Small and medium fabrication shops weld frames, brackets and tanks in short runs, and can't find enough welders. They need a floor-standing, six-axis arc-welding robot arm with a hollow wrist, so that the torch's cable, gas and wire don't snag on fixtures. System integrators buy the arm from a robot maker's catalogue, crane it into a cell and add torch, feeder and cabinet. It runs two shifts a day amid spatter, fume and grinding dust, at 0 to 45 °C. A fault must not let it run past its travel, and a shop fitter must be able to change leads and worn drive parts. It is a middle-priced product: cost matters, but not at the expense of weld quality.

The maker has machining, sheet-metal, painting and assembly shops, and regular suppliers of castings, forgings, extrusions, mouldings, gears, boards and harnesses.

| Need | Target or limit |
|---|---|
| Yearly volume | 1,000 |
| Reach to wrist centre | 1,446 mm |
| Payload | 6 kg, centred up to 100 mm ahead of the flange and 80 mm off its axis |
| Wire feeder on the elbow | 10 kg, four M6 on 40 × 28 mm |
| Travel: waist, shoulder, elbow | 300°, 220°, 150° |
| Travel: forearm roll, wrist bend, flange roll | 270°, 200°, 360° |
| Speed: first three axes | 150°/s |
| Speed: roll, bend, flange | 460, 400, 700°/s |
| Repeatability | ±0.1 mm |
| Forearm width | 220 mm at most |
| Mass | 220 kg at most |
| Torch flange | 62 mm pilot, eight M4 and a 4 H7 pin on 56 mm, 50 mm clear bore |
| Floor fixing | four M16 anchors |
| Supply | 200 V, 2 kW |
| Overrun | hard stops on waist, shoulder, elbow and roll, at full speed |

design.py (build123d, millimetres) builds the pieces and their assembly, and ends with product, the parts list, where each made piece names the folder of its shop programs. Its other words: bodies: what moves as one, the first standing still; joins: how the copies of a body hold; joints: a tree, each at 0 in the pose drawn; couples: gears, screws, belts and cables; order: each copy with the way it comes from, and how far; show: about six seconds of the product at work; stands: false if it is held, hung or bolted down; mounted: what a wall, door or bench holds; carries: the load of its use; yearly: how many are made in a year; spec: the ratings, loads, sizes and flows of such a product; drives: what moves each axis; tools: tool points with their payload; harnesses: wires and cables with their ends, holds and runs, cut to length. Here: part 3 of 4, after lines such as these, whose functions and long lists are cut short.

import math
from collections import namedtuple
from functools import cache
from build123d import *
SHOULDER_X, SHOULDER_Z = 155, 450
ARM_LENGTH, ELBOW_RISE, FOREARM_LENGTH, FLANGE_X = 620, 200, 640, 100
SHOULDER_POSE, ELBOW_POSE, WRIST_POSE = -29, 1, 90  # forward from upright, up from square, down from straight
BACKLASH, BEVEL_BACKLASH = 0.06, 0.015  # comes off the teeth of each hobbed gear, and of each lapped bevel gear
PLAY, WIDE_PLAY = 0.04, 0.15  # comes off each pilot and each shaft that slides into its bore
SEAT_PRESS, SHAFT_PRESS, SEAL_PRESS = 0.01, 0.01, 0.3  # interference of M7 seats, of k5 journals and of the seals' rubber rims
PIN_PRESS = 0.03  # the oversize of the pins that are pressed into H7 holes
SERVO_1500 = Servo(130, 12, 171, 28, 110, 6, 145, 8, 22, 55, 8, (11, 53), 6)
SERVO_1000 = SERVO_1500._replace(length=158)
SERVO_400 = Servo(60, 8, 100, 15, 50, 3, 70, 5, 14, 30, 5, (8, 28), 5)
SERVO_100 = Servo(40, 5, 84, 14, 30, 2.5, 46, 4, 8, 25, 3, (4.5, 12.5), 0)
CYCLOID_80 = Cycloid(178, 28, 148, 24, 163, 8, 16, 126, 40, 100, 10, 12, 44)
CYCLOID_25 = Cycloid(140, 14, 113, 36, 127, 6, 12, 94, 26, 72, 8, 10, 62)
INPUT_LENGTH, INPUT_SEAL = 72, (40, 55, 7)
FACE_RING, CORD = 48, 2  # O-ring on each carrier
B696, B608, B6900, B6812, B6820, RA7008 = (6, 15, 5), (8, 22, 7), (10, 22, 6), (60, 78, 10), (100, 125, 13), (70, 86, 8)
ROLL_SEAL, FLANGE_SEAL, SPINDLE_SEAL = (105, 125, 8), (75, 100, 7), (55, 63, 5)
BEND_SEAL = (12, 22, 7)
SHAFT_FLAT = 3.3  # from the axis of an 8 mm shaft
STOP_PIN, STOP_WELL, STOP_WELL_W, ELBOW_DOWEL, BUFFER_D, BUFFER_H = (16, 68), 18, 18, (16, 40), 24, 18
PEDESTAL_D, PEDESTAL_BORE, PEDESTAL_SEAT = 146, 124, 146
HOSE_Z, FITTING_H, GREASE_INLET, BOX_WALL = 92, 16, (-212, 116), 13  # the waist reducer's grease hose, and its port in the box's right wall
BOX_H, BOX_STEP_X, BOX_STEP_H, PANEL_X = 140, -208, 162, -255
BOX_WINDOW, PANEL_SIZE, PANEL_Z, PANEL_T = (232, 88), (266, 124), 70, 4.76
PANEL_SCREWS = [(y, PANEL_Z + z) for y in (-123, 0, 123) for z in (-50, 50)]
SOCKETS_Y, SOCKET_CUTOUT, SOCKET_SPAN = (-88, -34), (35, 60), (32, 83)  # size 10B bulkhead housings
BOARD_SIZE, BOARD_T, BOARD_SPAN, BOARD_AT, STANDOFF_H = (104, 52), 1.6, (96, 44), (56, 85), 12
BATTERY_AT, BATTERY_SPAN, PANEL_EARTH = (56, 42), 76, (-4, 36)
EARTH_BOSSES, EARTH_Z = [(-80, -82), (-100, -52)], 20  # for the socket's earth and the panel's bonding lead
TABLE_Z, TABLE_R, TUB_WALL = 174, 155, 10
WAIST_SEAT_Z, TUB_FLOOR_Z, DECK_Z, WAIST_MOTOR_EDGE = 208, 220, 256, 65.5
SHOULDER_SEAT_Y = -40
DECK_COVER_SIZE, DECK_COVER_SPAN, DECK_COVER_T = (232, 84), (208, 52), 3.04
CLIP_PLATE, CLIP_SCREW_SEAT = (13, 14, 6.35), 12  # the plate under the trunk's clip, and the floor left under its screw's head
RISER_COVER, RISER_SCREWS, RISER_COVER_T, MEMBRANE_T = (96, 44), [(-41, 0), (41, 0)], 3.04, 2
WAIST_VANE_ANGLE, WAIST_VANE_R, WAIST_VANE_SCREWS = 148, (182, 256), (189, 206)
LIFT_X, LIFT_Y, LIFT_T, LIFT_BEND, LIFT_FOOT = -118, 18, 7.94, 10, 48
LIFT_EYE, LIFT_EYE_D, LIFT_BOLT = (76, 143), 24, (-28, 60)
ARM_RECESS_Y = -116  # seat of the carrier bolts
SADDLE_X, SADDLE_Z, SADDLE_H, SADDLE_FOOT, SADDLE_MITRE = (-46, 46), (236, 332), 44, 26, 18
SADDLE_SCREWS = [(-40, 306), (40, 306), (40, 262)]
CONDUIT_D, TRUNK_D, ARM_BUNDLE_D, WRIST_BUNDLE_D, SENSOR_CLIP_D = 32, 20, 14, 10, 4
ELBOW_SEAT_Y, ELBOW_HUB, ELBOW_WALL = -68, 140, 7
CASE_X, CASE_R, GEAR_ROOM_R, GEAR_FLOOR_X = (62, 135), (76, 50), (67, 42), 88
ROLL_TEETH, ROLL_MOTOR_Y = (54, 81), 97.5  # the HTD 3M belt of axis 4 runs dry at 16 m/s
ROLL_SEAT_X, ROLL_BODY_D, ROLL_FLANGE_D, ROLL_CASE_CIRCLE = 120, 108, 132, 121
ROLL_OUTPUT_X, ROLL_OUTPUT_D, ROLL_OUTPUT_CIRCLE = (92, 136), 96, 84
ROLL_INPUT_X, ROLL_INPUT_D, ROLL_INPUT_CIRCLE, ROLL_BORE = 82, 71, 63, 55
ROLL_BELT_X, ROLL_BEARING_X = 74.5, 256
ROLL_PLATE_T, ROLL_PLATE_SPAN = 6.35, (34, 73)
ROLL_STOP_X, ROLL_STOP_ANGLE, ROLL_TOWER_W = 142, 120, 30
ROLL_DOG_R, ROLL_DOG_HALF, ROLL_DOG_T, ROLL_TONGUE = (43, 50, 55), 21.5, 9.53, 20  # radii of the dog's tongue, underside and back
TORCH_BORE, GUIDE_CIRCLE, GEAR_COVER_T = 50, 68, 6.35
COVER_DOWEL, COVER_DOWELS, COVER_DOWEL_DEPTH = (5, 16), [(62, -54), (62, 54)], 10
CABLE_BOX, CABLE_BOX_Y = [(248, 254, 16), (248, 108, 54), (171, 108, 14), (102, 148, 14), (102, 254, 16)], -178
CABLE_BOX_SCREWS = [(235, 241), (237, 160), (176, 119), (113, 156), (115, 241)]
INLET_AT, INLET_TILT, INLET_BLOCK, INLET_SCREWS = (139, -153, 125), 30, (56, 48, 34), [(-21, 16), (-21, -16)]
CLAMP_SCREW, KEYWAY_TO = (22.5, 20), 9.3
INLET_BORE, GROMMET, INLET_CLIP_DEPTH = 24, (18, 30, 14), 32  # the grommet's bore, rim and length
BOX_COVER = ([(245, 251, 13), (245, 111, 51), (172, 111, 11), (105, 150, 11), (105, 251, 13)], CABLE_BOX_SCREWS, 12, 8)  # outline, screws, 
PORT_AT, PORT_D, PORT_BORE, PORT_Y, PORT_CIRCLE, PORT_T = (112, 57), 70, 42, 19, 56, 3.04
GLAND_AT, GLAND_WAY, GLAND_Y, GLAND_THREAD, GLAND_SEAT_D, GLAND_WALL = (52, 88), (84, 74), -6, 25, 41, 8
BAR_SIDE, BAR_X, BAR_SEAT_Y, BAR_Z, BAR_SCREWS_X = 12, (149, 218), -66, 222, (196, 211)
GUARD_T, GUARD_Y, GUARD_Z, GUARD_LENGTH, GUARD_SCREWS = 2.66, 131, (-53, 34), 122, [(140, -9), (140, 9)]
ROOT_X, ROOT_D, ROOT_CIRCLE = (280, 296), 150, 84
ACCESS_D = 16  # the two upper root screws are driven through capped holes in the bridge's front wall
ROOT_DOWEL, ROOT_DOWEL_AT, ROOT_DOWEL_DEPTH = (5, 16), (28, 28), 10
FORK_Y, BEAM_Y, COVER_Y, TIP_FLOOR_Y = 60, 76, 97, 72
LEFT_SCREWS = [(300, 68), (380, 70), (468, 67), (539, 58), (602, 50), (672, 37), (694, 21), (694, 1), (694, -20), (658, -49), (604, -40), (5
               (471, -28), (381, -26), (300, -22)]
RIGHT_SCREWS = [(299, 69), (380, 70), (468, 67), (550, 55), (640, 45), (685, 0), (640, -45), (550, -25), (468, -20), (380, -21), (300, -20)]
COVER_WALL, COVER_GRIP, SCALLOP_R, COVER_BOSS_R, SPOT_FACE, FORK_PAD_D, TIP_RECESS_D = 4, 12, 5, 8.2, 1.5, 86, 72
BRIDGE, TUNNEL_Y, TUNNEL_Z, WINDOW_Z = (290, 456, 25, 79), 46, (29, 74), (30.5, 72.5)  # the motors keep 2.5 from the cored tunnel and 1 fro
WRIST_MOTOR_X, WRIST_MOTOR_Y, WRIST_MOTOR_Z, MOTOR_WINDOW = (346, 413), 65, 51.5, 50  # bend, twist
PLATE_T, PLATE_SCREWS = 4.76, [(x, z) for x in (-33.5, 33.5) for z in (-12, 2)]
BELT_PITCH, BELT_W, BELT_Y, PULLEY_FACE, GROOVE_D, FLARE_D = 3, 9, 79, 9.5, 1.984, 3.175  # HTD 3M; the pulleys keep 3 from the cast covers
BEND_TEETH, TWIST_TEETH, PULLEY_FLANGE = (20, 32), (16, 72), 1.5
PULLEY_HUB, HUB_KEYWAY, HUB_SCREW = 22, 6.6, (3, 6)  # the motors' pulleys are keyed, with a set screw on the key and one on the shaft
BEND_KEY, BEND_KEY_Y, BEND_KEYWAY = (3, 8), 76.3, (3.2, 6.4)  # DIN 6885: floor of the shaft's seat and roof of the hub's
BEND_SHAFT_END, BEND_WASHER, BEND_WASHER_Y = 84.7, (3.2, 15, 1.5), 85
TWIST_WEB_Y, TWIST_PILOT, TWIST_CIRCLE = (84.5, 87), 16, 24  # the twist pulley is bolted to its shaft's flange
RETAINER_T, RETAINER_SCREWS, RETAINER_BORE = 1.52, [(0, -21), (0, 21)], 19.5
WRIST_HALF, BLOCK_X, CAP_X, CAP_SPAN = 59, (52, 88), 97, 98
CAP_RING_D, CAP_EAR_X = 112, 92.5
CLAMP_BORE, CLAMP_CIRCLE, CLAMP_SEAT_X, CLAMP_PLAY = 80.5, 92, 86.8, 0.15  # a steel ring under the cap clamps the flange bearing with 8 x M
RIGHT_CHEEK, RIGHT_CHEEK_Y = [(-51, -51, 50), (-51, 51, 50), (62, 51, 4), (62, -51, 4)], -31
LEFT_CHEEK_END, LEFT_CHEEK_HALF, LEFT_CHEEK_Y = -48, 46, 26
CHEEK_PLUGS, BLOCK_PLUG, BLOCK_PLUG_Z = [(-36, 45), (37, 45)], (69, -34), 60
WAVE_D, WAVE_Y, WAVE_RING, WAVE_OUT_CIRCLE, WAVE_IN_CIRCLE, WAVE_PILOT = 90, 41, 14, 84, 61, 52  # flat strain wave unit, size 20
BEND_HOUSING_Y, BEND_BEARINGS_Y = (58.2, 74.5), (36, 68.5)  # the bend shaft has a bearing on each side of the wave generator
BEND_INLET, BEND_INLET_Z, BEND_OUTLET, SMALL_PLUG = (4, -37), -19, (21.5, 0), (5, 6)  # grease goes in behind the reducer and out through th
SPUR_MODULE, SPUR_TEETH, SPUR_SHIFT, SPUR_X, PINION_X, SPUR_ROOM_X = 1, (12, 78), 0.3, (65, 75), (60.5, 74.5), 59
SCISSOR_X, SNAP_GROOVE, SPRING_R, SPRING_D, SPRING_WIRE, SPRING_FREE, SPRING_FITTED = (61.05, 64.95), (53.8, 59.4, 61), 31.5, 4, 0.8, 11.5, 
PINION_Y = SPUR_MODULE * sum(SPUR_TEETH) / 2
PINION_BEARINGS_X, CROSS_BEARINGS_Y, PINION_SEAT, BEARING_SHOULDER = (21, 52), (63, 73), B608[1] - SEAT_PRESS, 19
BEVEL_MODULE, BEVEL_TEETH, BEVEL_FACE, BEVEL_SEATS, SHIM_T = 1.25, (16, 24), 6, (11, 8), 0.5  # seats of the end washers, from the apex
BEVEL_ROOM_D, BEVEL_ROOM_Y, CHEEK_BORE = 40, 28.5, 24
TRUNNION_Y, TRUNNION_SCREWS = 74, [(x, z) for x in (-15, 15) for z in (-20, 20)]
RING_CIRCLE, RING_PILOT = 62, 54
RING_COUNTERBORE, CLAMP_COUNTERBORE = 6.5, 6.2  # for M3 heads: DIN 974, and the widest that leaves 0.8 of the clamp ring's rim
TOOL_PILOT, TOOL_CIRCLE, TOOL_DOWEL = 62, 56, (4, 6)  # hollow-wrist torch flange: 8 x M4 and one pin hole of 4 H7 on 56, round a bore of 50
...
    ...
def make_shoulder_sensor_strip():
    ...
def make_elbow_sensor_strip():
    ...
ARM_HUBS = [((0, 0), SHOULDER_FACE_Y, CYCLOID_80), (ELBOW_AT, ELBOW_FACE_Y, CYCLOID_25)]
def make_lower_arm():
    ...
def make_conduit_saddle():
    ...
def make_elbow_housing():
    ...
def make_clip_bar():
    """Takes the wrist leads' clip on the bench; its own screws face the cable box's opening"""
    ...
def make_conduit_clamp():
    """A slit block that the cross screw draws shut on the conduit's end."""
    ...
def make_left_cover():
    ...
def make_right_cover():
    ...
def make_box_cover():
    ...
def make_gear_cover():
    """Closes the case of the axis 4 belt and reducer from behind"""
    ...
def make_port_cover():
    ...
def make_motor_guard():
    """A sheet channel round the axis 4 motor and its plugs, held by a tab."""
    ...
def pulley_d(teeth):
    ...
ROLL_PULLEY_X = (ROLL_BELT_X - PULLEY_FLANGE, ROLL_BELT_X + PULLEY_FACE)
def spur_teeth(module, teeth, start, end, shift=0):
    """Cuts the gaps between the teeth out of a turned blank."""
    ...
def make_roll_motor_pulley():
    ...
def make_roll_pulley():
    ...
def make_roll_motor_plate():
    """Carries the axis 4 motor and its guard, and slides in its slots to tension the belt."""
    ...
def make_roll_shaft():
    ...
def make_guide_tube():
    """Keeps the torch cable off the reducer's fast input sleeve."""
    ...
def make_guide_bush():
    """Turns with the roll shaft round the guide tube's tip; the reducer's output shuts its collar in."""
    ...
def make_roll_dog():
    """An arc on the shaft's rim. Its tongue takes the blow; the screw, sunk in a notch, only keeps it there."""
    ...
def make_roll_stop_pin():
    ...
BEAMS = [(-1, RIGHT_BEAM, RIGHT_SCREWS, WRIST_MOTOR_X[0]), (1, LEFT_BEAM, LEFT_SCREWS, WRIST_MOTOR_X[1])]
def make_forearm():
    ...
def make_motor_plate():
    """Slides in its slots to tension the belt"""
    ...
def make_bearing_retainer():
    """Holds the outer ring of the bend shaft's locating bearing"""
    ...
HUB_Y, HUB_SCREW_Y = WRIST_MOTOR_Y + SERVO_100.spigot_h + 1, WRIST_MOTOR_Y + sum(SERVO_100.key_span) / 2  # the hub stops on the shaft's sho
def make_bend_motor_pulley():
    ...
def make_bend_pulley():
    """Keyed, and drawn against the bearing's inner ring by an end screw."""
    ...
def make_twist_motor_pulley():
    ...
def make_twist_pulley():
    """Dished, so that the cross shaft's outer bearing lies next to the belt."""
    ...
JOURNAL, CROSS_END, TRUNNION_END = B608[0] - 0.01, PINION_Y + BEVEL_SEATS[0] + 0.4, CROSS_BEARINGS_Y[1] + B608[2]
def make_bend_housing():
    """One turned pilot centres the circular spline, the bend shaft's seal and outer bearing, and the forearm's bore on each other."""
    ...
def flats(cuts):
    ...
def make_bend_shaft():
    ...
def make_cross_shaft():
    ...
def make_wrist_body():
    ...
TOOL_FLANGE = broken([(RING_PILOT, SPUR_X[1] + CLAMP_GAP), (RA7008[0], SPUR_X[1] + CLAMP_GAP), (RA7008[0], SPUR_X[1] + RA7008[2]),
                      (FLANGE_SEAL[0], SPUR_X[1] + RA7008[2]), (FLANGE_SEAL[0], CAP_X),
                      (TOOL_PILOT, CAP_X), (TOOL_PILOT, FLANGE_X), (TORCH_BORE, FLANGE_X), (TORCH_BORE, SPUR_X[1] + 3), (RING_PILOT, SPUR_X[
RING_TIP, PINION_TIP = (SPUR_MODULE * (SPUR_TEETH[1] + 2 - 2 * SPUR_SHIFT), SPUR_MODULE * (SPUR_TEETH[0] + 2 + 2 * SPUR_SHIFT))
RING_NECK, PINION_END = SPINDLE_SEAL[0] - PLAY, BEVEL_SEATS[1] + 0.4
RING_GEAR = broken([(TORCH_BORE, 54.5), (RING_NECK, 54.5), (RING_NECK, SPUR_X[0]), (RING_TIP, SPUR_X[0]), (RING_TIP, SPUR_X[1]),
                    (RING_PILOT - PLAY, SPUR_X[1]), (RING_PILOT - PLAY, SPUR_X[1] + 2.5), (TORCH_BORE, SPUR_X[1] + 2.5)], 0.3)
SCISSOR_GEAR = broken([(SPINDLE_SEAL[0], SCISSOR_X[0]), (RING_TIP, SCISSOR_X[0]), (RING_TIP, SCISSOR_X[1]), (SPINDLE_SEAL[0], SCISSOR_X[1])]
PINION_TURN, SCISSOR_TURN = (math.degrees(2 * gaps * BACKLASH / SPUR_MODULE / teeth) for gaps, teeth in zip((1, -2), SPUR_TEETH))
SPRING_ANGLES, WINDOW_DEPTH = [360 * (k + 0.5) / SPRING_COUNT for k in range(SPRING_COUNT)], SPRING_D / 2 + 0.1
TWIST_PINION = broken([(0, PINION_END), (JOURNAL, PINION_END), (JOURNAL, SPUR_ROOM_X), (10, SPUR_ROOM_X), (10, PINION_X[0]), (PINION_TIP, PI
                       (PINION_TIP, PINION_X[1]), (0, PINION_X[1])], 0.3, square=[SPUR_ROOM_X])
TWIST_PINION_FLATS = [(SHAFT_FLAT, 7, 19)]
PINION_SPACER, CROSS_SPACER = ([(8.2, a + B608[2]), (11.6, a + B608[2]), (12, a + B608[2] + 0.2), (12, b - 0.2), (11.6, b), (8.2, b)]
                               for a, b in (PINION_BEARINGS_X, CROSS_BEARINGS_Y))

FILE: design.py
TRUNNION = broken([(35, WRIST_HALF - 2), (BEVEL_ROOM_D - PLAY, WRIST_HALF - 2), (BEVEL_ROOM_D - PLAY, WRIST_HALF), (B6812[0] + SHAFT_PRESS, WRIST_HALF),
                   (B6812[0] + SHAFT_PRESS, TIP_FLOOR_Y), (64, TIP_FLOOR_Y), (64, TRUNNION_Y), (30, TRUNNION_Y), (30, TRUNNION_END), (PINION_SEAT, TRUNNION_END),
                   (PINION_SEAT, CROSS_BEARINGS_Y[1]), (BEARING_SHOULDER, CROSS_BEARINGS_Y[1]), (BEARING_SHOULDER, CROSS_BEARINGS_Y[0] + B608[2]),
                   (PINION_SEAT, CROSS_BEARINGS_Y[0] + B608[2]), (PINION_SEAT, FORK_Y + 2), (35, FORK_Y + 2)], 0.3)


def spring_windows(side):
    """The springs' pockets in the ring gear (side -1) or the scissor gear (1). They lie in line until the scissor gear is wound on by one tooth."""
    window = oblong(SPRING_D + 2, SPRING_FREE, at=(SPRING_R, side * (SPRING_FREE - SPRING_FITTED) / 2))
    angles = [angle - SCISSOR_TURN * (side > 0) for angle in SPRING_ANGLES]
    return [[(*polar(v, angle + 90, polar(u, angle)), 1.3) for u, v, _ in window] for angle in angles]


def make_tool_flange():
    with BuildPart() as flange:
        turned("Z", TOOL_FLANGE)
        tapped("Z", circle_of(TOOL_CIRCLE, 8), 4, FLANGE_X, -9)
        reamed("Z", [(0, TOOL_CIRCLE / 2)], TOOL_DOWEL[0], FLANGE_X, -TOOL_DOWEL[1])
        tapped("Z", circle_of(RING_CIRCLE, 8, first=0), 3, SPUR_X[1], 6.5)
    return flange.part


def make_ring_gear():
    with BuildPart() as ring:
        turned("Z", RING_GEAR)
        turned("Z", span(SNAP_GROOVE[0], RING_TIP, *SNAP_GROOVE[1:]), mode=CUT)
        holes("Z", circle_of(RING_CIRCLE, 8, first=0), 3.4, *SPUR_X)
        holes("Z", circle_of(RING_CIRCLE, 8, first=0), RING_COUNTERBORE, SPUR_X[0], SPUR_X[0] + 3.5)
        pockets("Z", spring_windows(-1), SPUR_X[0], SPUR_X[0] + WINDOW_DEPTH)
        spur_teeth(SPUR_MODULE, SPUR_TEETH[1], *SPUR_X, -SPUR_SHIFT)
    return ring.part


def make_scissor_gear():
    """The loose half of the ring gear, kept on its neck by a snap ring."""
    with BuildPart() as ring:
        turned("Z", SCISSOR_GEAR)
        pockets("Z", spring_windows(1), SPUR_X[0], SPUR_X[0] - WINDOW_DEPTH)
        spur_teeth(SPUR_MODULE, SPUR_TEETH[1], *SCISSOR_X, -SPUR_SHIFT)
    return ring.part


def make_scissor_spring():
    with BuildPart() as spring:
        turned("Z", span(SPRING_D - 2 * SPRING_WIRE, SPRING_D, 0, SPRING_FITTED))
    return spring.part


def make_twist_pinion():
    with BuildPart() as pinion:
        turned("Z", TWIST_PINION)
        spur_teeth(SPUR_MODULE, SPUR_TEETH[0], *PINION_X, SPUR_SHIFT)
        flats(TWIST_PINION_FLATS)
        tapped("Z", CENTRE, 4, PINION_END, 8)
    return pinion.part


def make_pinion_spacer():
    """Lies between the inner rings of the twist pinion's bearings, so that the end screw doesn't load the balls."""
    with BuildPart() as spacer:
        turned("Z", PINION_SPACER)
    return spacer.part


def make_cross_spacer():
    with BuildPart() as spacer:
        turned("Z", CROSS_SPACER)
    return spacer.part


def make_trunnion():
    with BuildPart() as trunnion:
        turned("Z", TRUNNION)
        holes("Z", TRUNNION_SCREWS, 4.5, WRIST_HALF, TRUNNION_Y)
    return trunnion.part


# ================================================================ bought units
# ---------------------------------------------------------------- servo motors: flange face on z = 0, shaft toward +z
def servo_rooms(motor):
    """Where the winding ends and the brake begins, and the bores round rotor and brake"""
    return -0.62 * motor.length, 0.5 * motor.side, 0.74 * motor.side


def servo_sockets(motor, way):
    """The mouths of the power and the encoder socket, as planes with z the way that the plug comes out."""
    if motor is SERVO_100:
        return [Plane((0, y, -motor.length - motor.cap), X, -Z) for y in (-6, 6)]
    if motor is SERVO_400:
        return [Plane((-motor.side / 2 - 9.5, y, 10 - motor.length), Y, Z) for y in (-9, 9)]
    return [Plane(Vector(-motor.side / 2 - 17, y * abs(way.Z), z) + way * 18, X, way) for y, z in ((16, 22 - motor.length), (-16, -motor.length - 10))]


def servo_stator(motor, way=Z):
    half, notch = motor.side / 2, motor.circle / 2 / math.sqrt(2) - 1.25 * motor.bolt
    winding, rotor_bore, brake_bore = servo_rooms(motor)
    quarter = [(half, notch, motor.side / 40), (notch, notch, motor.bolt), (notch, half, motor.side / 40)]
    fluted = [(*polar(y, 90 * k + 90, polar(x, 90 * k)), r) for k in range(4) for x, y, r in quarter]
    with BuildPart() as stator:
        pad("Z", oblong(motor.side, motor.side, motor.side / 14), 0, -motor.flange)
        pad("Z", fluted, -motor.flange, -motor.length, edge=motor.side / 65)
        bosses("Z", CENTRE, motor.spigot - PLAY, 0, motor.spigot_h)
        holes("Z", circle_of(motor.circle, 4), 1.125 * motor.bolt, 0, -motor.flange)
        neck = motor.shaft + 3.1
        turned("Z", [(0, 10), (neck, 10), (neck, -2 * motor.flange), (rotor_bore, -2 * motor.flange), (rotor_bore, winding + 6), (neck, winding + 6),
                     (neck, winding), (brake_bore, winding), (brake_bore, -motor.length), (0, -motor.length)], mode=CUT)
        power, signal = servo_sockets(motor, way)
        if motor is SERVO_400:
            for mouth in (power, signal):
                pad(mouth, oblong(17, 20, 2), 0, -9)
        elif motor is not SERVO_100:
            bosses(power, CENTRE, 25, 0, -30)
            pad(power, span(0, 18, -12, 12, 2), -6, -30)
    return stator.part


def key_top(motor):
    return motor.shaft / 2 + 0.38 * motor.key


def servo_rotor(motor):
    winding, rotor_bore, _ = servo_rooms(motor)
    neck, shoulder, tail = motor.shaft + 3, motor.spigot_h + 1, -motor.length - motor.cap / 4
    with BuildPart() as rotor:
        turned("Z", broken([(0, motor.shaft_l), (motor.shaft - 0.02, motor.shaft_l), (motor.shaft - 0.02, shoulder), (neck, shoulder),
                            (neck, -2 * motor.flange - 0.1),
                            (rotor_bore - 1, -2 * motor.flange - 0.1), (rotor_bore - 1, winding + 6.1), (neck, winding + 6.1), (neck, tail), (rotor_bore, tail),
                            (rotor_bore, tail - 1.5), (0, tail - 1.5)]))
        pad("X", span(0.02 - motor.key / 2, motor.key / 2 - 0.02, *motor.key_span, motor.key / 2 - 0.1), 0, key_top(motor))
        if motor.end_screw:
            holes("Z", CENTRE, motor.end_screw, motor.shaft_l, motor.shaft_l - 3 * motor.end_screw)
    return rotor.part


def servo_brake(motor):
    """Coil body, armature and friction disc of the spring-applied brake"""
    winding, _, bore = servo_rooms(motor)
    neck, coil = motor.shaft + 4, winding - 0.22 * motor.length
    with BuildPart() as brake:
        turned("Z", [(neck, winding), (bore, winding), (bore, coil), (0.8 * bore, coil), (0.8 * bore, coil - 4), (0.95 * bore, coil - 4),
                     (0.95 * bore, -motor.length), (neck, -motor.length)])
    return brake.part


def servo_encoder(motor, way=Z):
    back, end, side = -motor.length, -motor.length - motor.cap, motor.side
    with BuildPart() as encoder:
        if side > 100:
            turned("Z", [(0, back), (side - 2, back), (side - 4, back - 13, 4), (102, back - 13, 2), (98, end, 4), (0, end)])
            signal = servo_sockets(motor, way)[1]
            bosses(signal, CENTRE, 19, 0, -26)
            pad(signal, span(0, 40, -8, 8, 2), -9, -26)
        else:
            pad("Z", [(*p, 2) for p in circle_of(1.04 * side, 8)], back, end, edge=1.5)
        holes("Z", CENTRE, 0.6 * side, back, end + motor.cap / 2)
    return encoder.part


# ---------------------------------------------------------------- cycloidal reducers of axes 1 to 3, on their drive's plane
def ring_groove(unit):
    return unit.spigot - 3.2, -7

def cycloid_case(unit):
    bore, nose, (groove_d, groove_z) = unit.carrier + 0.2, unit.flange + unit.bolt, ring_groove(unit)
    with BuildPart() as case:
        turned("Z", broken([(bore, -unit.depth), (unit.spigot - PLAY, -unit.depth), (unit.spigot - PLAY, groove_z - 1.4), (groove_d, groove_z - 1.4),
                            (groove_d, groove_z + 1.4),
                            (unit.spigot - PLAY, groove_z + 1.4), (unit.spigot - PLAY, 0), (unit.outside, 0), (unit.outside, unit.flange),
                            (unit.spigot - 2, unit.flange),
                            (unit.spigot - 2, nose), (bore, nose), (bore, 12.05), (bore + 8, 12.05), (bore + 8, -16.05), (bore, -16.05)], 0.3))
        holes("Z", circle_of(unit.circle, unit.bolts), 1.1 * unit.bolt, 0, unit.flange)
    return case.part


def cycloid_carrier(unit):
    sleeve_end = SERVO_1500.shaft_l + 6 - unit.motor
    with BuildPart() as carrier:
        turned("Z", broken([(INPUT_SEAL[0] + 2, -unit.depth), (unit.carrier - PLAY, -unit.depth), (unit.carrier - PLAY, -16), (unit.carrier + 8, -16),
                            (unit.carrier + 8, 12), (unit.carrier - PLAY, 12),
                            (unit.carrier - PLAY, unit.face), (FACE_RING + 5.4, unit.face), (FACE_RING + 5.4, unit.face - 1.6),
                            (FACE_RING - 0.2, unit.face - 1.6), (FACE_RING - 0.2, unit.face),
                            (25, unit.face), (25, sleeve_end), (INPUT_SEAL[0] + 2, sleeve_end)], 0.3))
        holes("Z", circle_of(unit.out_circle, unit.out_bolts), unit.out_bolt, unit.face, unit.face - 20)
    return carrier.part


def input_gear():
    """The reducer's sun gear, keyed on the motor shaft; on the motor's plane"""
    motor, start = SERVO_1500, SERVO_1500.spigot_h + 1
    with BuildPart() as sun:
        turned("Z", broken([(motor.shaft, start), (INPUT_SEAL[0], start), (INPUT_SEAL[0], motor.shaft_l + 5), (24, motor.shaft_l + 5), (24, INPUT_LENGTH),
                            (6.6, INPUT_LENGTH),
                            (6.6, motor.shaft_l + 0.5), (motor.shaft, motor.shaft_l + 0.5)], 0.8))
        pocket("Z", span(0, 14.3, -motor.key / 2, motor.key / 2), start, motor.shaft_l)
    return sun.part


def ring_of(profile, drilled=(), d=0, start=0, end=0):
    with BuildPart() as ring:
        turned("Z", profile)
        if drilled:
            holes("Z", drilled, d, start, end)
    return ring.part


# ---------------------------------------------------------------- hollow reducer of axis 4 and flat reducer of axis 5
def roll_case():
    bore, rear, front, flange = ROLL_OUTPUT_D + 0.2, ROLL_OUTPUT_X[0] + 2, ROLL_OUTPUT_X[1] - 4, ROLL_SEAT_X - 12
    return ring_of([(bore, rear), (ROLL_BODY_D, rear), (ROLL_BODY_D, flange), (ROLL_FLANGE_D, flange), (ROLL_FLANGE_D, ROLL_SEAT_X),
                    (ROLL_BODY_D - PLAY, ROLL_SEAT_X),
                    (ROLL_BODY_D - PLAY, front), (bore, front), (bore, 118.05), (bore + 8, 118.05), (bore + 8, 109.95), (bore, 109.95)],
                   circle_of(ROLL_CASE_CIRCLE, 12), 5.5, flange, ROLL_SEAT_X)


def roll_output():
    bore, outside, (rear, front) = ROLL_INPUT_D + 0.1, ROLL_OUTPUT_D - PLAY, ROLL_OUTPUT_X
    return ring_of([(bore, rear), (outside, rear), (outside, 110), (outside + 8, 110), (outside + 8, 118), (outside, 118), (outside, front), (bore, front),
                    (bore, 122.05), (bore + 4, 122.05), (bore + 4, 103.95), (bore, 103.95)], ROLL_OUTPUT_SCREWS, 5.5, rear, front)


def roll_input():
    outside, front = ROLL_INPUT_D - PLAY, ROLL_OUTPUT_X[1] - 3
    return ring_of([(ROLL_BORE, ROLL_INPUT_X), (outside, ROLL_INPUT_X), (outside, 104), (outside + 4, 104), (outside + 4, 122), (outside, 122),
                    (outside, front), (ROLL_BORE, front)],
                   circle_of(ROLL_INPUT_CIRCLE, 6), 3, ROLL_INPUT_X, ROLL_INPUT_X + 8)


def flexspline():
    outside, top = WAVE_D - PLAY, WAVE_Y + WAVE_RING
    return ring_of([(49, WAVE_Y), (outside, WAVE_Y), (outside, top), (70.2, top), (70.2, 52.05), (76.1, 52.05), (76.1, 45.95), (70.2, 45.95),
                    (70.2, WAVE_Y + 1),
                    (51, WAVE_Y + 1), (51, 58), (46, 58), (46, 57.1), (49, 57.1), (49, 49.9), (46, 49.9), (46, 49), (49, 49)], circle_of(WAVE_OUT_CIRCLE, 12),
                   3.4, WAVE_Y, top)


def circular_spline():
    return ring_of([(WAVE_PILOT, 44), (70, 44), (70, 46), (76, 46), (76, 52), (70, 52), (70, FORK_Y), (WAVE_PILOT, FORK_Y)], circle_of(WAVE_IN_CIRCLE, 12), 3, FORK_Y,
                   FORK_Y - 10)


def d_bore(d, flat, start, end):
    with BuildPart(mode=Mode.PRIVATE) as bore:
        bosses("Z", CENTRE, d, start, end)
        flats([(flat + 0.01, start, end)])
    add(bore.part, mode=CUT)


def wave_generator():
    with BuildPart() as cam:
        bosses("Z", CENTRE, 48.9, 50, 57)
        d_bore(B608[0], SHAFT_FLAT, 50, 57)
    return cam.part


def bevel_gear(teeth, mate, front, back, first):
    """One gear of a lapped bevel pair, with a D bore: apex at the origin, hub from z = front to back"""
    r, z = BEVEL_MODULE * teeth / 2, BEVEL_MODULE * mate / 2
    slant = math.hypot(r, z)
    toe, virtual, outward = 1 - BEVEL_FACE / slant, r * slant / z, Vector(z, 0, -r) / slant
    side = [polar(radius, half, (-virtual, 0)) for radius, half in flank(BEVEL_MODULE, 2 * virtual / BEVEL_MODULE, 0, BEVEL_BACKLASH)]
    heel = Plane((r, 0, z), outward, (r, 0, z))
    points = [heel.from_local_coords(p) for p in [(side[0][0] - 0.3, side[0][1]), *side[1:], *[(u, -v) for u, v in side[:0:-1]],
                                                  (side[0][0] - 0.3, -side[0][1])]]
    tooth = Solid.make_loft([Wire.make_polygon([p * f for p in points]) for f in (1, toe)], True)
    root = Vector(r, 0, z) - outward * 1.25 * BEVEL_MODULE
    with BuildPart() as wheel:
        turned("Z", [(0, root.Z * toe), (2 * root.X * toe, root.Z * toe), (2 * root.X, root.Z), (2 * root.X - 0.2, root.Z + 1.2), (12, root.Z + 1.2), (12, back),
                     (0, back)])
        add([tooth.rotate(Axis.Z, first + 360 * k / teeth) for k in range(teeth)])
        d_bore(B608[0], SHAFT_FLAT, 0, back)
        holes("Z", CENTRE, B608[0], back - 2, back)
        holes("Z", CENTRE, 11.4, 0, front)
    return wheel.part


def belt(motor, driven, teeth):
    (small, large), edge = (pulley_d(n) / 2 + 0.02 for n in teeth), (PULLEY_FACE - BELT_W) / 2
    with BuildPart() as band:
        pad("Z", wrap(motor, small + 1.2, driven, large + 1.2), edge, edge + BELT_W)
        pocket("Z", wrap(motor, small, driven, large), edge, edge + BELT_W)
    return band.part


# ---------------------------------------------------------------- standard parts
def inner_ring(bore, outside, width):
    land, track = (bore + share * (outside - bore) for share in (0.33, 0.42))
    return ring_of([(bore, 0.3), (bore + 0.6, 0), (land, 0), (land, 0.3 * width), (track, 0.3 * width), (track, 0.7 * width), (land, 0.7 * width),
                    (land, width),
                    (bore + 0.6, width), (bore, width - 0.3)])


def outer_ring(bore, outside, width):
    land, lip, track = (bore + share * (outside - bore) + gap for share, gap in ((0.67, 0), (0.33, 0.1), (0.42, 0.06)))
    low, high = 0.3 * width - 0.03, 0.7 * width + 0.03
    return ring_of([(outside, 0.3), (outside - 0.6, 0), (land, 0), (land, 0.3), (lip, 0.3), (lip, low), (track, low), (track, high), (lip, high),
                    (lip, width - 0.3),
                    (land, width - 0.3), (land, width), (outside - 0.6, width), (outside, width - 0.3)])


def lip_seal(bore, outside, width):
    rim, outside = min(outside - 6, (bore + outside) / 2 + 4), outside + SEAL_PRESS
    return ring_of([(bore, 0), (outside, 0), (outside, width), (bore + 1, width), (bore, width - 2)] if rim < bore + 6 else
                   [(bore, 1), (bore + 3, 1), (bore + 3, width - 2.5), (rim, width - 2.5), (rim, 0), (outside, 0), (outside, width), (bore + 1, width),
                    (bore, 3)])


def o_ring(bore):
    with BuildPart() as ring:
        Torus((bore + CORD) / 2, CORD / 2)
    return ring.part


HEADS = {3: (5.5, 2.5), 4: (7, 3), 5: (8.5, 4), 6: (10, 5), 8: (13, 6), 10: (16, 8)}  # ISO 4762: head, key


def hexagon(across_flats):
    return circle_of(across_flats / math.cos(math.pi / 6), 6)


def cap_screw(d, length):
    head, key = HEADS[d]
    with BuildPart() as screw:
        turned("Z", [(0, -length), (d - 0.8, -length), (d, 0.4 - length), (d, 0), (head, 0), (head, 0.9 * d), (0.9 * head, d), (0, d)])
        pocket("Z", hexagon(key), d, 0.45 * d)
    return screw.part


def set_screw(d, length):
    with BuildPart() as screw:
        turned("Z", [(0, -length), (d - 0.8, -length), (d, 0.4 - length), (d, 0), (0, 0)])
        pocket("Z", hexagon(d / 2), 0, -0.4 * length)
    return screw.part


def washer(bore, outside, thick):
    return ring_of(span(bore, outside, 0, thick))


def snap_ring(bore, outside, thick):
    with BuildPart() as ring:
        add(washer(bore, outside, thick))
        pocket("Z", span(-outside, 0, -2, 2), 0, thick)
    return ring.part


def dowel(d, length):
    return ring_of(broken([(0, 0), (d + PIN_PRESS, 0), (d + PIN_PRESS, length), (0, length)], 0.08 * d))


def parallel_key(side, length):
    with BuildPart() as key:
        pad("X", span(0.01 - side / 2, side / 2 - 0.01, 0, length, side / 2 - 0.1), 0, side)
    return key.part


def sealing_cap(d):
    return ring_of([(0, 0), (d + SEAL_PRESS, 0), (d + SEAL_PRESS, 4), (d - 4, 4), (d - 4, 1.5), (0, 1.5)])


def grommet(bore, rim, length):
    return ring_of([(bore, -length, 1), (INLET_BORE + SEAL_PRESS, -length, 1), (INLET_BORE + SEAL_PRESS, 0), (rim, 0), (rim, 2), (bore, 2, 1)])


def hose_fitting():
    with BuildPart() as fitting:
        bosses("Z", CENTRE, 8, -5, 1)
        pad("Z", hexagon(12), 1, 7)
        bosses("Z", CENTRE, 11.5, 7, FITTING_H)
        holes("Z", CENTRE, 5, -5, FITTING_H)
    return fitting.part


def cable_clip(d):
    """Rubber-lined loop clip, DIN 3016."""
    with BuildPart() as clip:
        bosses("Y", [(0, d / 2 + 2)], d + 3.6, -6, 6)
        pad("Z", span(0, d / 2 + 15, -6, 6), 0, 2)
        holes("Y", [(0, d / 2 + 2)], d + 0.1, -6, 6)
        holes("Z", clip_screw(d), 5.3, 0, 2)
    return clip.part


def home_sensor():
    (width, length, thick), (slot, depth) = SENSOR_SIZE, SENSOR_SLOT
    with BuildPart() as sensor:
        pad("Z", span(-width / 2, width / 2, 0, length, 3), 0, thick, edge=1)
        pocket("Z", span(-slot / 2, slot / 2, length - depth, length + 10, 4), 0, thick)
        holes("Z", SENSOR_SCREWS, 4.5, 0, thick)
    return sensor.part


def bulkhead_socket():
    with BuildPart() as socket:
        pad("Z", oblong(43, 93, 5), 0, 4)
        pad("Z", oblong(41, 72, 6), 4, 29, 2)
        pad("Z", oblong(SOCKET_CUTOUT[0] - 1, SOCKET_CUTOUT[1] - 3, 2), 0, -10)
        pocket("Z", oblong(34, 62, 3), 29, 16)
        holes("Z", corners_of(*SOCKET_SPAN), 4.5, 0, 4)
    return socket.part


def cable_gland(thread, bore):
    nut, top = 0.6 * thread, 1.1 * thread
    with BuildPart() as gland:
        bosses("Z", CENTRE, thread, -8, 0)
        pad("Z", hexagon(thread + 4), 0, nut)
        turned("Z", [(0, nut), (thread + 3, nut), (thread + 3, top, thread / 5), (0, top)])
        holes("Z", CENTRE, bore, -8, top)
    return gland.part


def battery_pack():
    with BuildPart() as pack:
        pad("Z", oblong(BATTERY_SPAN + 12, 14, 4), 0, 2)
        pad("Z", oblong(58, 28, 3), 0, 29, edge=2.5)
        holes("Z", circle_of(BATTERY_SPAN, 2, first=0), 4.5, 0, 2)
    return pack.part


# ================================================================ where everything stands
FLOOR = Rot(0, 0, -90)
ARM = FLOOR * Pos(SHOULDER_X, 0, SHOULDER_Z) * Rot(0, SHOULDER_POSE, 0)
ELBOW = ARM * Pos(0, 0, ARM_LENGTH) * Rot(0, -ELBOW_POSE, 0)
FOREARM = ELBOW * Pos(0, 0, ELBOW_RISE)
FORK = FOREARM * Pos(FOREARM_LENGTH, 0, 0)
WRIST = FORK * Rot(0, WRIST_POSE, 0)
FORWARD, RIGHTWARD, LEFTWARD, FLIP = Plane.YZ.location, Plane.XZ.location, frame((0, 0, 0), X, Y), Rot(180, 0, 0)
ROLL, SPINDLE, BEND, CROSS = FOREARM * FORWARD, WRIST * FORWARD, FORK * RIGHTWARD, WRIST * LEFTWARD
ROLL_MOTOR_AXIS = ROLL * Pos(ROLL_MOTOR_Y, 0, 0)
ROLL_MOTOR_PLATE = ROLL_MOTOR_AXIS * Pos(0, 0, ROLL_PLATE_X)
PINION_PHASE = 180 / SPUR_TEETH[0] + PINION_TURN
PINION = SPINDLE * Pos(PINION_Y, 0, 0) * Rot(0, 0, PINION_PHASE)
SPRINGS = [SPINDLE * Rot(0, 0, angle) * frame((SPRING_R, -SPRING_FITTED / 2, SPUR_X[0]), X, Y) for angle in SPRING_ANGLES]

MAIN_AXES, MAIN_UNITS = ("waist", "shoulder", "elbow"), (CYCLOID_80, CYCLOID_80, CYCLOID_25)
CASES = [FLOOR * WAIST_DRIVE.location, FLOOR * SHOULDER_DRIVE.location, ELBOW * ELBOW_DRIVE.location]
CARRIERS = [CASES[0], ARM * Pos(0, SHOULDER_SEAT_Y, 0) * RIGHTWARD, ARM * Pos(0, ELBOW_SEAT_Y, ARM_LENGTH) * RIGHTWARD]
MOTORS = [case * Pos(0, 0, -unit.motor) for case, unit in zip(CASES, MAIN_UNITS)]
MOTORS += [ROLL_MOTOR_AXIS * frame((0, 0, CASE_X[1]), Y, -Z)]
MOTORS += [FOREARM * frame((x, side * WRIST_MOTOR_Y, WRIST_MOTOR_Z), -X * side, Y * side) for side, _, _, x in BEAMS]
SERVOS = [(SERVO_1500, Z), (SERVO_1500, -Y), (SERVO_1000, Y), (SERVO_400, Z), (SERVO_100, Z), (SERVO_100, Z)]  # each with the way that its sockets are turned
PULLEYS = [MOTORS[4] * Pos(0, 0, -WRIST_MOTOR_Y) * Rot(0, 0, 90), BEND * Rot(0, 0, 13), MOTORS[5] * Pos(0, 0, -WRIST_MOTOR_Y) * Rot(0, 0, 90),
           CROSS * Rot(0, 0, 90)]
BEND_BEARINGS = [BEND * Pos(0, 0, y) for y in BEND_BEARINGS_Y]
HUB_SCREWS = [wheel * frame(side * (r + HUB_SCREW[1]) + Z * HUB_SCREW_Y, Z, side) for wheel in PULLEYS[::2]
              for side, r in ((X, key_top(SERVO_100)), (Y, SERVO_100.shaft / 2 - 0.01))]
CROSS_BEARINGS, PINION_BEARINGS = [CROSS * Pos(0, 0, y) for y in CROSS_BEARINGS_Y], [PINION * Pos(0, 0, x) for x in PINION_BEARINGS_X]
BEVELS = [PULLEYS[3] * Pos(0, 0, PINION_Y), PINION]
PANEL = FLOOR * Pos(PANEL_X - PANEL_T, 0, 0) * FORWARD
BOARD = PANEL * Pos(*BOARD_AT, STANDOFF_H)
GEAR_COVER = ROLL * Pos(0, 0, CASE_X[0] - GEAR_COVER_T)
COVERS = [FOREARM * Pos(0, BEAM_Y, 0) * RIGHTWARD, FOREARM * Pos(0, -BEAM_Y, 0) * RIGHTWARD, ELBOW * Pos(0, CABLE_BOX_Y, 0) * RIGHTWARD]
PORT = ELBOW * Pos(PORT_AT[0], PORT_Y + PORT_T, PORT_AT[1]) * RIGHTWARD
LIFT = FLOOR * Pos(LIFT_X, LIFT_Y, DECK_Z)
VANE = FLOOR * Rot(0, 0, WAIST_VANE_ANGLE) * Pos(0, 0, TABLE_Z) * FLIP
STRIPS = [FLOOR * SHOULDER_STRIP.location, ARM * ELBOW_STRIP.location]
SENSORS = [FLOOR * WAIST_SENSOR.location, STRIPS[0] * SHOULDER_SENSOR_ON_STRIP, STRIPS[1] * ELBOW_SENSOR_ON_STRIP]
CLAMP = ELBOW * INLET.location
CLIPS = [(FLOOR * BASE_CLIP.location, TRUNK_D), (FLOOR * TABLE_CLIP.location, TRUNK_D), (FLOOR * DECK_CLIP.location, CONDUIT_D),
         (ELBOW * BARREL_CLIP.location, WRIST_BUNDLE_D), (ROLL * SHAFT_CLIP.location, WRIST_BUNDLE_D), (ARM * ARM_CLIP.location, CONDUIT_D),
         (FLOOR * UPRIGHT_CLIP.location, SENSOR_CLIP_D), (FLOOR * FLOOR_CLIP.location, ARM_BUNDLE_D), (ELBOW * INLET_CLIP.location, ARM_BUNDLE_D)]
GLAND, LEAD_GLAND = ELBOW * Pos(GLAND_AT[0], GLAND_Y, GLAND_AT[1]) * LEFTWARD, FLOOR * Pos(*LEAD_GLAND_AT, BOX_H)
GREASE_PLUGS = [FLOOR * WAIST_INLET.offset(0.5).location, *[ARM * Pos(x, ARM_RECESS_Y, z) * RIGHTWARD for (x, z), _, _ in ARM_HUBS],
                WRIST * Pos(*BLOCK_PLUG, BLOCK_PLUG_Z), *[WRIST * Pos(*at, LEFT_CHEEK_HALF) for at in CHEEK_PLUGS],
                FLOOR * WAIST_OUTLET.location, FLOOR * SHOULDER_OUTLET.location, ELBOW * ELBOW_OUTLET.location]
SMALL_PLUGS = [WRIST * Pos(*BEND_INLET, RIGHT_CHEEK[0][1]) * FLIP, BEND * Pos(*BEND_OUTLET, BEND_HOUSING_Y[1])]
FITTINGS = [FLOOR * Pos(0, 0, PEDESTAL_SEAT - 1.5) * FLIP, FLOOR * WAIST_INLET.offset(-BOX_WALL).location * FLIP]
STOPS = [*[FLOOR * stop.location for stop in (WAIST_STOP, *SHOULDER_STOPS)], ARM * ELBOW_STOP.location]
RISER_SEAT, DECK_COVER = FLOOR * RISER.location, FLOOR * DECK_BACK.location


def on(place, points, z, flip=False):
    """Screws at these points of a place, their heads on height z and above it, or below it if flipped."""
    return [place * Pos(*point, z) * Rot(180 * flip, 0, 0) for point in points]


# Each set of cap screws: thread, length, the body that it moves with, and its places.
# All but the earth screws go in with medium thread locker; the grease plugs and hose fittings take thread sealant
SCREWS = {
    "waist carrier": (10, 35, "base", on(FLOOR, circle_of(CYCLOID_80.out_circle, CYCLOID_80.out_bolts), PEDESTAL_SEAT, True)),
    "shoulder carrier": (10, 50, "lower arm", on(ARM * RIGHTWARD, circle_of(CYCLOID_80.out_circle, CYCLOID_80.out_bolts), -ARM_RECESS_Y)),
    "elbow carrier": (8, 40, "lower arm", on(ARM * RIGHTWARD, circle_of(CYCLOID_25.out_circle, CYCLOID_25.out_bolts, ELBOW_AT), -ARM_RECESS_Y)),
    "panel": (5, 14, "base", on(PANEL, PANEL_SCREWS, 0, True)),
    "sockets": (4, 8, "base", on(PANEL, SOCKET_SCREWS, -4, True)),
    "board": (3, 8, "base", on(BOARD, corners_of(*BOARD_SPAN), BOARD_T)),
    "battery": (4, 6, "base", on(PANEL, BATTERY_SCREWS, PANEL_T + 2)),
    "earth": (5, 10, "base", on(FLOOR, EARTH_BOSSES, EARTH_Z + 1)),
    "panel earth": (4, 6, "base", on(PANEL, [PANEL_EARTH], PANEL_T + 1)),
    "riser frame": (4, 12, "turntable", on(RISER_SEAT, RISER_SCREWS, MEMBRANE_T + RISER_COVER_T)),
    "deck cover": (4, 10, "turntable", on(DECK_COVER, corners_of(*DECK_COVER_SPAN), DECK_COVER_T)),
    "lifting plate": (10, 25, "turntable", on(LIFT, [LIFT_BOLT, (LIFT_BOLT[0], -LIFT_BOLT[1])], LIFT_T)),
    "vane": (4, 10, "turntable", on(VANE, [(r, 0) for r in WAIST_VANE_SCREWS], STRIP_T)),
    "shoulder strip": (4, 10, "turntable", on(STRIPS[0], SHOULDER_STRIP_SCREWS, STRIP_T)),
    "elbow strip": (4, 10, "lower arm", on(STRIPS[1], ELBOW_STRIP_SCREWS, STRIP_T)),
    "saddle": (6, 35, "lower arm", on(ARM * RIGHTWARD, SADDLE_SCREWS, SADDLE_FOOT - SADDLE_Y)),
    "conduit clamp": (5, 40, "elbow", on(CLAMP, INLET_SCREWS, INLET_BLOCK[2])),
    "clamp slit": (5, 40, "elbow", on(CLAMP * RIGHTWARD, [CLAMP_SCREW], INLET_BLOCK[1] / 2)),
    "clip bar": (4, 20, "elbow", on(ELBOW * RIGHTWARD, BAR_SCREWS, BAR_SIDE - BAR_SEAT_Y)),
    "roll case": (5, 20, "elbow", on(ROLL, circle_of(ROLL_CASE_CIRCLE, 12), ROLL_SEAT_X - 12, True)),
    "roll output": (5, 55, "forearm", on(ROLL, ROLL_OUTPUT_SCREWS, ROLL_OUTPUT_X[0], True)),
    "roll dog": (5, 14, "forearm", on(ROLL * ROLL_STOP.location, CENTRE, ROLL_DOG_R[1] - ROLL_DOG_R[0])),
    "roll pulley": (3, 16, "roll input", on(ROLL, circle_of(ROLL_INPUT_CIRCLE, 6), ROLL_PULLEY_X[0], True)),
    "roll motor": (5, 14, "elbow", on(MOTORS[3], circle_of(SERVO_400.circle, 4), -SERVO_400.flange, True)),
    "roll plate": (5, 14, "elbow", on(ROLL_MOTOR_PLATE, corners_of(*ROLL_PLATE_SPAN), ROLL_PLATE_T)),
    "roll motor pulley": (5, 40, "roll rotor", on(ROLL_MOTOR_AXIS, CENTRE, ROLL_BELT_X - 2, True)),
    "gear cover": (4, 16, "elbow", on(GEAR_COVER, GEAR_COVER_SCREWS, 0, True)),
    "guide tube": (4, 10, "elbow", on(GEAR_COVER, circle_of(GUIDE_CIRCLE, 4), -4, True)),
    "port cover": (4, 10, "elbow", on(PORT, PORT_SCREWS, 0, True)),
    "box cover": (4, 16, "elbow", on(COVERS[2], CABLE_BOX_SCREWS, BOX_COVER[3])),
    "guard": (5, 8, "elbow", on(ROLL, GUARD_SCREWS, CASE_X[1] + GUARD_T)),
    "root": (6, 25, "forearm", on(ROLL, ROOT_SCREWS, ROOT_X[1])),
    "left cover": (4, 20, "forearm", on(COVERS[0], LEFT_SCREWS, -COVER_GRIP, True)),
    "right cover": (4, 20, "forearm", on(COVERS[1], RIGHT_SCREWS, COVER_GRIP)),
    "circular spline": (3, 20, "forearm", on(BEND, circle_of(WAVE_IN_CIRCLE, 12), BEND_HOUSING_Y[1])),
    "flexspline": (3, 20, "wrist", on(WRIST * RIGHTWARD, circle_of(WAVE_OUT_CIRCLE, 12), WAVE_Y + WAVE_RING)),
    "bend retainer": (3, 8, "forearm", on(BEND, RETAINER_SCREWS, BEND_HOUSING_Y[1] + RETAINER_T)),
    "bend pulley": (3, 8, "bend input", on(PULLEYS[1], CENTRE, BEND_WASHER_Y + BEND_WASHER[2])),
    "twist pulley": (3, 6, "cross shaft", on(PULLEYS[3], circle_of(TWIST_CIRCLE, 4), TWIST_WEB_Y[1])),
    "trunnion": (4, 25, "wrist", on(CROSS, TRUNNION_SCREWS, TRUNNION_Y)),
    "clamp ring": (3, 12, "wrist", on(SPINDLE, circle_of(CLAMP_CIRCLE, 8), CLAMP_SEAT_X)),
    "wrist cap": (4, 12, "wrist", on(SPINDLE, corners_of(CAP_SPAN, CAP_SPAN), CAP_EAR_X)),
    "ring gear": (3, 12, "flange", on(SPINDLE, circle_of(RING_CIRCLE, 8, first=0), SPUR_X[0] + 3.5, True)),
    "bevel pinion": (4, 8, "cross shaft", on(BEVELS[0], CENTRE, BEVEL_SEATS[0] - 1, True)),
    "bevel wheel": (4, 8, "twist pinion", on(BEVELS[1], CENTRE, BEVEL_SEATS[1] - 1, True)),
}
for k, (axis, unit, body, case_screw) in enumerate(zip(MAIN_AXES, MAIN_UNITS, ("turntable", "turntable", "elbow"), (40, 40, 25))):
    SCREWS[f"{axis} case"] = (unit.bolt, case_screw, body, on(CASES[k], circle_of(unit.circle, unit.bolts), unit.flange))
    SCREWS[f"{axis} motor"] = (8, 25 if body == "elbow" else 20, body, on(MOTORS[k], circle_of(SERVO_1500.circle, 4), -SERVO_1500.flange, True))
    SCREWS[f"{axis} input"] = (6, 25, f"{axis} rotor", on(MOTORS[k], CENTRE, INPUT_LENGTH))
    SCREWS[f"{axis} sensor"] = (4, 16 if k else 20, ("base", "turntable", "lower arm")[k], on(SENSORS[k], SENSOR_SCREWS, SENSOR_SIZE[2]))
for axis, place in zip(("bend", "twist"), MOTORS[4:]):
    SCREWS[f"{axis} motor"] = (4, 10, "forearm", on(place, circle_of(SERVO_100.circle, 4), -SERVO_100.flange, True))
    SCREWS[f"{axis} plate"] = (4, 12, "forearm", on(place, PLATE_SCREWS, PLATE_T))
for k, ((place, d), body) in enumerate(zip(CLIPS, ("base", "turntable", "turntable", "elbow", "forearm", "lower arm", "turntable", "turntable", "elbow"))):
    SCREWS[f"clip {k + 1}"] = (5, 10, body, on(place, clip_screw(d), 2))
# The trunk's clip under the turntable is screwed from above, so that it comes off with the turntable in place
SCREWS["clip 2"] = (5, 20, "turntable", on(CLIPS[1][0], clip_screw(TRUNK_D), -CLIP_SCREW_SEAT, True))


def screws(d, length):
    screw = cap_screw(d, length)
    return [place * screw for size in SCREWS.values() if size[:2] == (d, length) for place in size[3]]


if __name__ == "__main__":
    case_80, carrier_80, sun, input_seal = cycloid_case(CYCLOID_80), cycloid_carrier(CYCLOID_80), input_gear(), lip_seal(*INPUT_SEAL)
    large_rotor, large_brake, stop_pin = servo_rotor(SERVO_1500), servo_brake(SERVO_1500), make_stop_pin()
    motor_plate, twist_inner, twist_outer = make_motor_plate(), inner_ring(*B608), outer_ring(*B608)
    assembly = Compound(children=[
        FLOOR * make_base(),  # Base-1
        PANEL * make_connector_panel(),  # Connector panel-1
        BOARD * make_encoder_board(),  # Encoder board-1
        *[PANEL * Pos(*at, 0) * ring_of([(3, 0), (4.2, 0), (4.2, STANDOFF_H), (3, STANDOFF_H)]) for at in corners_of(*BOARD_SPAN, BOARD_AT)],  # Standoff
        PANEL * Pos(*BATTERY_AT, PANEL_T) * battery_pack(),  # Battery pack-1
        *[PANEL * Pos(y, PANEL_Z, 0) * FLIP * bulkhead_socket() for y in SOCKETS_Y],  # Bulkhead socket
        FLOOR * make_turntable(),  # Turntable-1

        LIFT * make_lifting_plate(),  # Lifting plate-1
        DECK_COVER * make_deck_cover(),  # Deck cover-1
        RISER_SEAT * SLEEVE * make_riser_membrane(),  # Riser membrane-1
        RISER_SEAT * Pos(0, 0, MEMBRANE_T) * make_riser_frame(),  # Riser frame-1
        *[place * Pos(0, 0, BUFFER_H - STOP_PIN[1]) * stop_pin for place in STOPS[:3]],  # Stop pin
        STOPS[3] * Pos(0, 0, BUFFER_H - ELBOW_DOWEL[1]) * dowel(*ELBOW_DOWEL),  # Elbow stop pin-1
        ELBOW * ROLL_PIN.location * make_roll_stop_pin(),  # Roll stop pin-1
        ROLL * Pos(0, 0, ROLL_STOP_X - ROLL_DOG_T / 2) * Rot(0, 0, ROLL_STOP_ANGLE + 180) * make_roll_dog(),  # Roll dog-1
        *[place * washer(STOP_PIN[0] - SEAL_PRESS, BUFFER_D, BUFFER_H) for place in STOPS],  # Stop buffer
        *[place * hose_fitting() for place in FITTINGS],  # Hose fitting
        VANE * make_waist_vane(),  # Waist vane-1
        STRIPS[0] * make_shoulder_sensor_strip(),  # Shoulder sensor strip-1
        STRIPS[1] * make_elbow_sensor_strip(),  # Elbow sensor strip-1
        *[place * home_sensor() for place in SENSORS],  # Home sensor
        *[place * case_80 for place in CASES[:2]],  # Reducer 80 case
        *[place * carrier_80 for place in CARRIERS[:2]],  # Reducer 80 carrier
        *[place * sun for place in MOTORS[:2]],  # Reducer 80 input gear
        CASES[2] * cycloid_case(CYCLOID_25),  # Reducer 25 case-1
        CARRIERS[2] * cycloid_carrier(CYCLOID_25),  # Reducer 25 carrier-1
        MOTORS[2] * sun,  # Reducer 25 input gear-1
        *[place * Pos(0, 0, ring_groove(CYCLOID_80)[1]) * o_ring(ring_groove(CYCLOID_80)[0]) for place in CASES[:2]],  # Large case O-ring
        CASES[2] * Pos(0, 0, ring_groove(CYCLOID_25)[1]) * o_ring(ring_groove(CYCLOID_25)[0]),  # Small case O-ring-1
        *[place * Pos(0, 0, unit.face - 0.8) * o_ring(FACE_RING) for place, unit in zip(CARRIERS, MAIN_UNITS)],  # Carrier O-ring
        *[place * Pos(0, 0, SERVO_1500.spigot_h + 0.5 + INPUT_SEAL[2]) * FLIP * input_seal for place in MOTORS[:3]],  # Input seal
        MOTORS[0] * servo_stator(*SERVOS[0]),  # Waist motor stator-1
        MOTORS[0] * servo_encoder(*SERVOS[0]),  # Waist motor encoder-1
        MOTORS[1] * servo_stator(*SERVOS[1]),  # Shoulder motor stator-1
        MOTORS[1] * servo_encoder(*SERVOS[1]),  # Shoulder motor encoder-1
        *[place * large_rotor for place in MOTORS[:2]],  # Main motor rotor
        *[place * large_brake for place in MOTORS[:2]],  # Main motor brake
        MOTORS[2] * servo_stator(*SERVOS[2]),  # Elbow motor stator-1
        MOTORS[2] * servo_encoder(*SERVOS[2]),  # Elbow motor encoder-1
        MOTORS[2] * servo_rotor(SERVO_1000),  # Elbow motor rotor-1
        MOTORS[2] * servo_brake(SERVO_1000),  # Elbow motor brake-1
        MOTORS[3] * servo_stator(SERVO_400),  # Roll motor stator-1
        MOTORS[3] * servo_encoder(SERVO_400),  # Roll motor encoder-1
        ROLL_MOTOR_AXIS * Pos(0, 0, CASE_X[1]) * FLIP * servo_rotor(SERVO_400),  # Roll motor rotor-1
        MOTORS[3] * servo_brake(SERVO_400),  # Roll motor brake-1
        *[place * servo_stator(SERVO_100) for place in MOTORS[4:]],  # Wrist motor stator
        *[place * servo_encoder(SERVO_100) for place in MOTORS[4:]],  # Wrist motor encoder
        *[place * Rot(0, 0, 90) * servo_rotor(SERVO_100) for place in MOTORS[4:]],  # Wrist motor rotor
        *[place * servo_brake(SERVO_100) for place in MOTORS[4:]],  # Wrist motor brake
        ARM * make_lower_arm(),  # Lower arm-1
        ARM * Pos(0, SADDLE_Y, SADDLE_Z[0]) * make_conduit_saddle(),  # Conduit saddle-1
        ELBOW * make_elbow_housing(),  # Elbow housing-1
        ELBOW * Pos(BAR_X[0], BAR_SEAT_Y - BAR_SIDE / 2, BAR_Z) * FORWARD * make_clip_bar(),  # Clip bar-1
        CLAMP * make_conduit_clamp(),  # Conduit clamp-1
        COVERS[2] * make_box_cover(),  # Box cover-1
        PORT * make_port_cover(),  # Port cover-1
        GEAR_COVER * make_gear_cover(),  # Gear cover-1
        GEAR_COVER * make_guide_tube(),  # Guide tube-1
        ROLL * make_guide_bush(),  # Guide bush-1
        *[ROLL * Pos(*at, CASE_X[0] + COVER_DOWEL_DEPTH - COVER_DOWEL[1]) * dowel(*COVER_DOWEL) for at in COVER_DOWELS],  # Cover dowel
        CLAMP * grommet(*GROMMET),  # Inlet grommet-1
        FOREARM * Pos(CASE_X[1], 0, 0) * make_motor_guard(),  # Motor guard-1
        GLAND * cable_gland(GLAND_THREAD, 16),  # Cable gland-1
        LEAD_GLAND * cable_gland(12, 3.6),  # Lead gland-1
        ROLL * roll_case(),  # Roll reducer case-1
        ROLL * roll_output(),  # Roll reducer output-1
        ROLL * roll_input(),  # Roll reducer input-1
        ROLL * make_roll_pulley(),  # Roll pulley-1
        ROLL_MOTOR_AXIS * make_roll_motor_pulley(),  # Roll motor pulley-1
        ROLL_MOTOR_AXIS * Pos(0, 0, ROLL_BELT_X - 2) * washer(5.5, 18, 2),  # Pulley washer-1
        ROLL * Pos(0, 0, ROLL_BELT_X) * belt((ROLL_MOTOR_Y, 0), (0, 0), ROLL_TEETH),  # Roll belt-1
        ROLL_MOTOR_PLATE * make_roll_motor_plate(),  # Roll motor plate-1
        ROLL * Pos(*ROOT_DOWEL_AT, ROOT_X[0] + 2 - ROOT_DOWEL_DEPTH) * dowel(*ROOT_DOWEL),  # Root dowel-1
        ROLL * make_roll_shaft(),  # Roll shaft-1
        ROLL * Pos(0, 0, ROLL_BEARING_X) * inner_ring(*B6820),  # Roll bearing inner-1
        ROLL * Pos(0, 0, ROLL_BEARING_X) * outer_ring(*B6820),  # Roll bearing outer-1
        ROLL * Pos(0, 0, ROLL_BEARING_X + B6820[2]) * lip_seal(*ROLL_SEAL),  # Roll seal-1
        FOREARM * make_forearm(),  # Forearm-1
        *[ROLL * Pos(*at, BRIDGE[1] - 1) * FLIP * sealing_cap(ACCESS_D) for at in TUNNEL_SCREWS],  # Access cap
        COVERS[0] * make_left_cover(),  # Left cover-1
        COVERS[1] * make_right_cover(),  # Right cover-1
        *[place * motor_plate for place in MOTORS[4:]],  # Motor plate
        PULLEYS[0] * make_bend_motor_pulley(),  # Bend motor pulley-1
        PULLEYS[1] * make_bend_pulley(),  # Bend pulley-1
        PULLEYS[2] * make_twist_motor_pulley(),  # Twist motor pulley-1
        PULLEYS[3] * make_twist_pulley(),  # Twist pulley-1
        *[place * set_screw(*HUB_SCREW) for place in HUB_SCREWS],  # Hub set screw
        PULLEYS[1] * Pos(BEND_KEYWAY[0], 0, BEND_KEY_Y) * parallel_key(*BEND_KEY),  # Bend key-1
        PULLEYS[1] * Pos(0, 0, BEND_WASHER_Y) * washer(*BEND_WASHER),  # Bend washer-1
        FOREARM * RIGHTWARD * Pos(0, 0, BELT_Y) * belt((WRIST_MOTOR_X[0], WRIST_MOTOR_Z), FORK_AT, BEND_TEETH),  # Bend belt-1
        FOREARM * RIGHTWARD * Pos(0, 0, -BELT_Y - PULLEY_FACE) * belt((WRIST_MOTOR_X[1], WRIST_MOTOR_Z), FORK_AT, TWIST_TEETH),  # Twist belt-1
        BEND * make_bend_housing(),  # Bend housing-1
        PULLEYS[1] * make_bend_shaft(),  # Bend shaft-1
        PULLEYS[1] * wave_generator(),  # Wave generator-1
        BEND * circular_spline(),  # Circular spline-1
        WRIST * RIGHTWARD * flexspline(),  # Flexspline-1
        BEND_BEARINGS[0] * inner_ring(*B696),  # Small bearing inner-1
        BEND_BEARINGS[0] * outer_ring(*B696),  # Small bearing outer-1
        BEND_BEARINGS[1] * inner_ring(*B6900),  # Bend bearing inner-1
        BEND_BEARINGS[1] * outer_ring(*B6900),  # Bend bearing outer-1
        BEND * Pos(0, 0, BEND_HOUSING_Y[0]) * lip_seal(*BEND_SEAL),  # Bend seal-1
        BEND * Pos(0, 0, BEND_HOUSING_Y[1]) * make_bearing_retainer(),  # Bearing retainer-1
        *[place * twist_inner for place in CROSS_BEARINGS],  # Cross bearing inner
        *[place * twist_outer for place in CROSS_BEARINGS],  # Cross bearing outer
        *[place * twist_inner for place in PINION_BEARINGS],  # Pinion bearing inner
        *[place * twist_outer for place in PINION_BEARINGS],  # Pinion bearing outer
        WRIST * make_wrist_body(),  # Wrist body-1
        CROSS * make_trunnion(),  # Trunnion-1
        CROSS * Pos(0, 0, FORK_Y + 2) * inner_ring(*B6812),  # Trunnion bearing inner-1
        CROSS * Pos(0, 0, FORK_Y + 2) * outer_ring(*B6812),  # Trunnion bearing outer-1
        PULLEYS[3] * make_cross_shaft(),  # Cross shaft-1
        CROSS * make_cross_spacer(),  # Cross spacer-1
        BEVELS[0] * bevel_gear(*BEVEL_TEETH, BEVEL_SEATS[0], CROSS_BEARINGS_Y[0] - SHIM_T - PINION_Y, 0),  # Bevel pinion-1
        BEVELS[1] * bevel_gear(*BEVEL_TEETH[::-1], BEVEL_SEATS[1], PINION_BEARINGS_X[0] - SHIM_T, 180 / BEVEL_TEETH[1] - PINION_PHASE),  # Bevel wheel-1
        *[place * Pos(0, 0, -SHIM_T) * washer(B608[0], 12, SHIM_T) for place in (CROSS_BEARINGS[0], PINION_BEARINGS[0])],  # Bevel shim
        *[place * Pos(0, 0, z - 1) * washer(4.3, 11, 1) for place, z in zip(BEVELS, BEVEL_SEATS)],  # Bevel washer
        PINION * make_twist_pinion(),  # Twist pinion-1
        PINION * make_pinion_spacer(),  # Pinion spacer-1
        PINION * Pos(0, 0, LEFT_CHEEK_END + 0.5) * sealing_cap(CHEEK_BORE),  # Sealing cap-1
        SPINDLE * make_ring_gear(),  # Ring gear-1
        SPINDLE * Rot(0, 0, SCISSOR_TURN) * make_scissor_gear(),  # Scissor gear-1
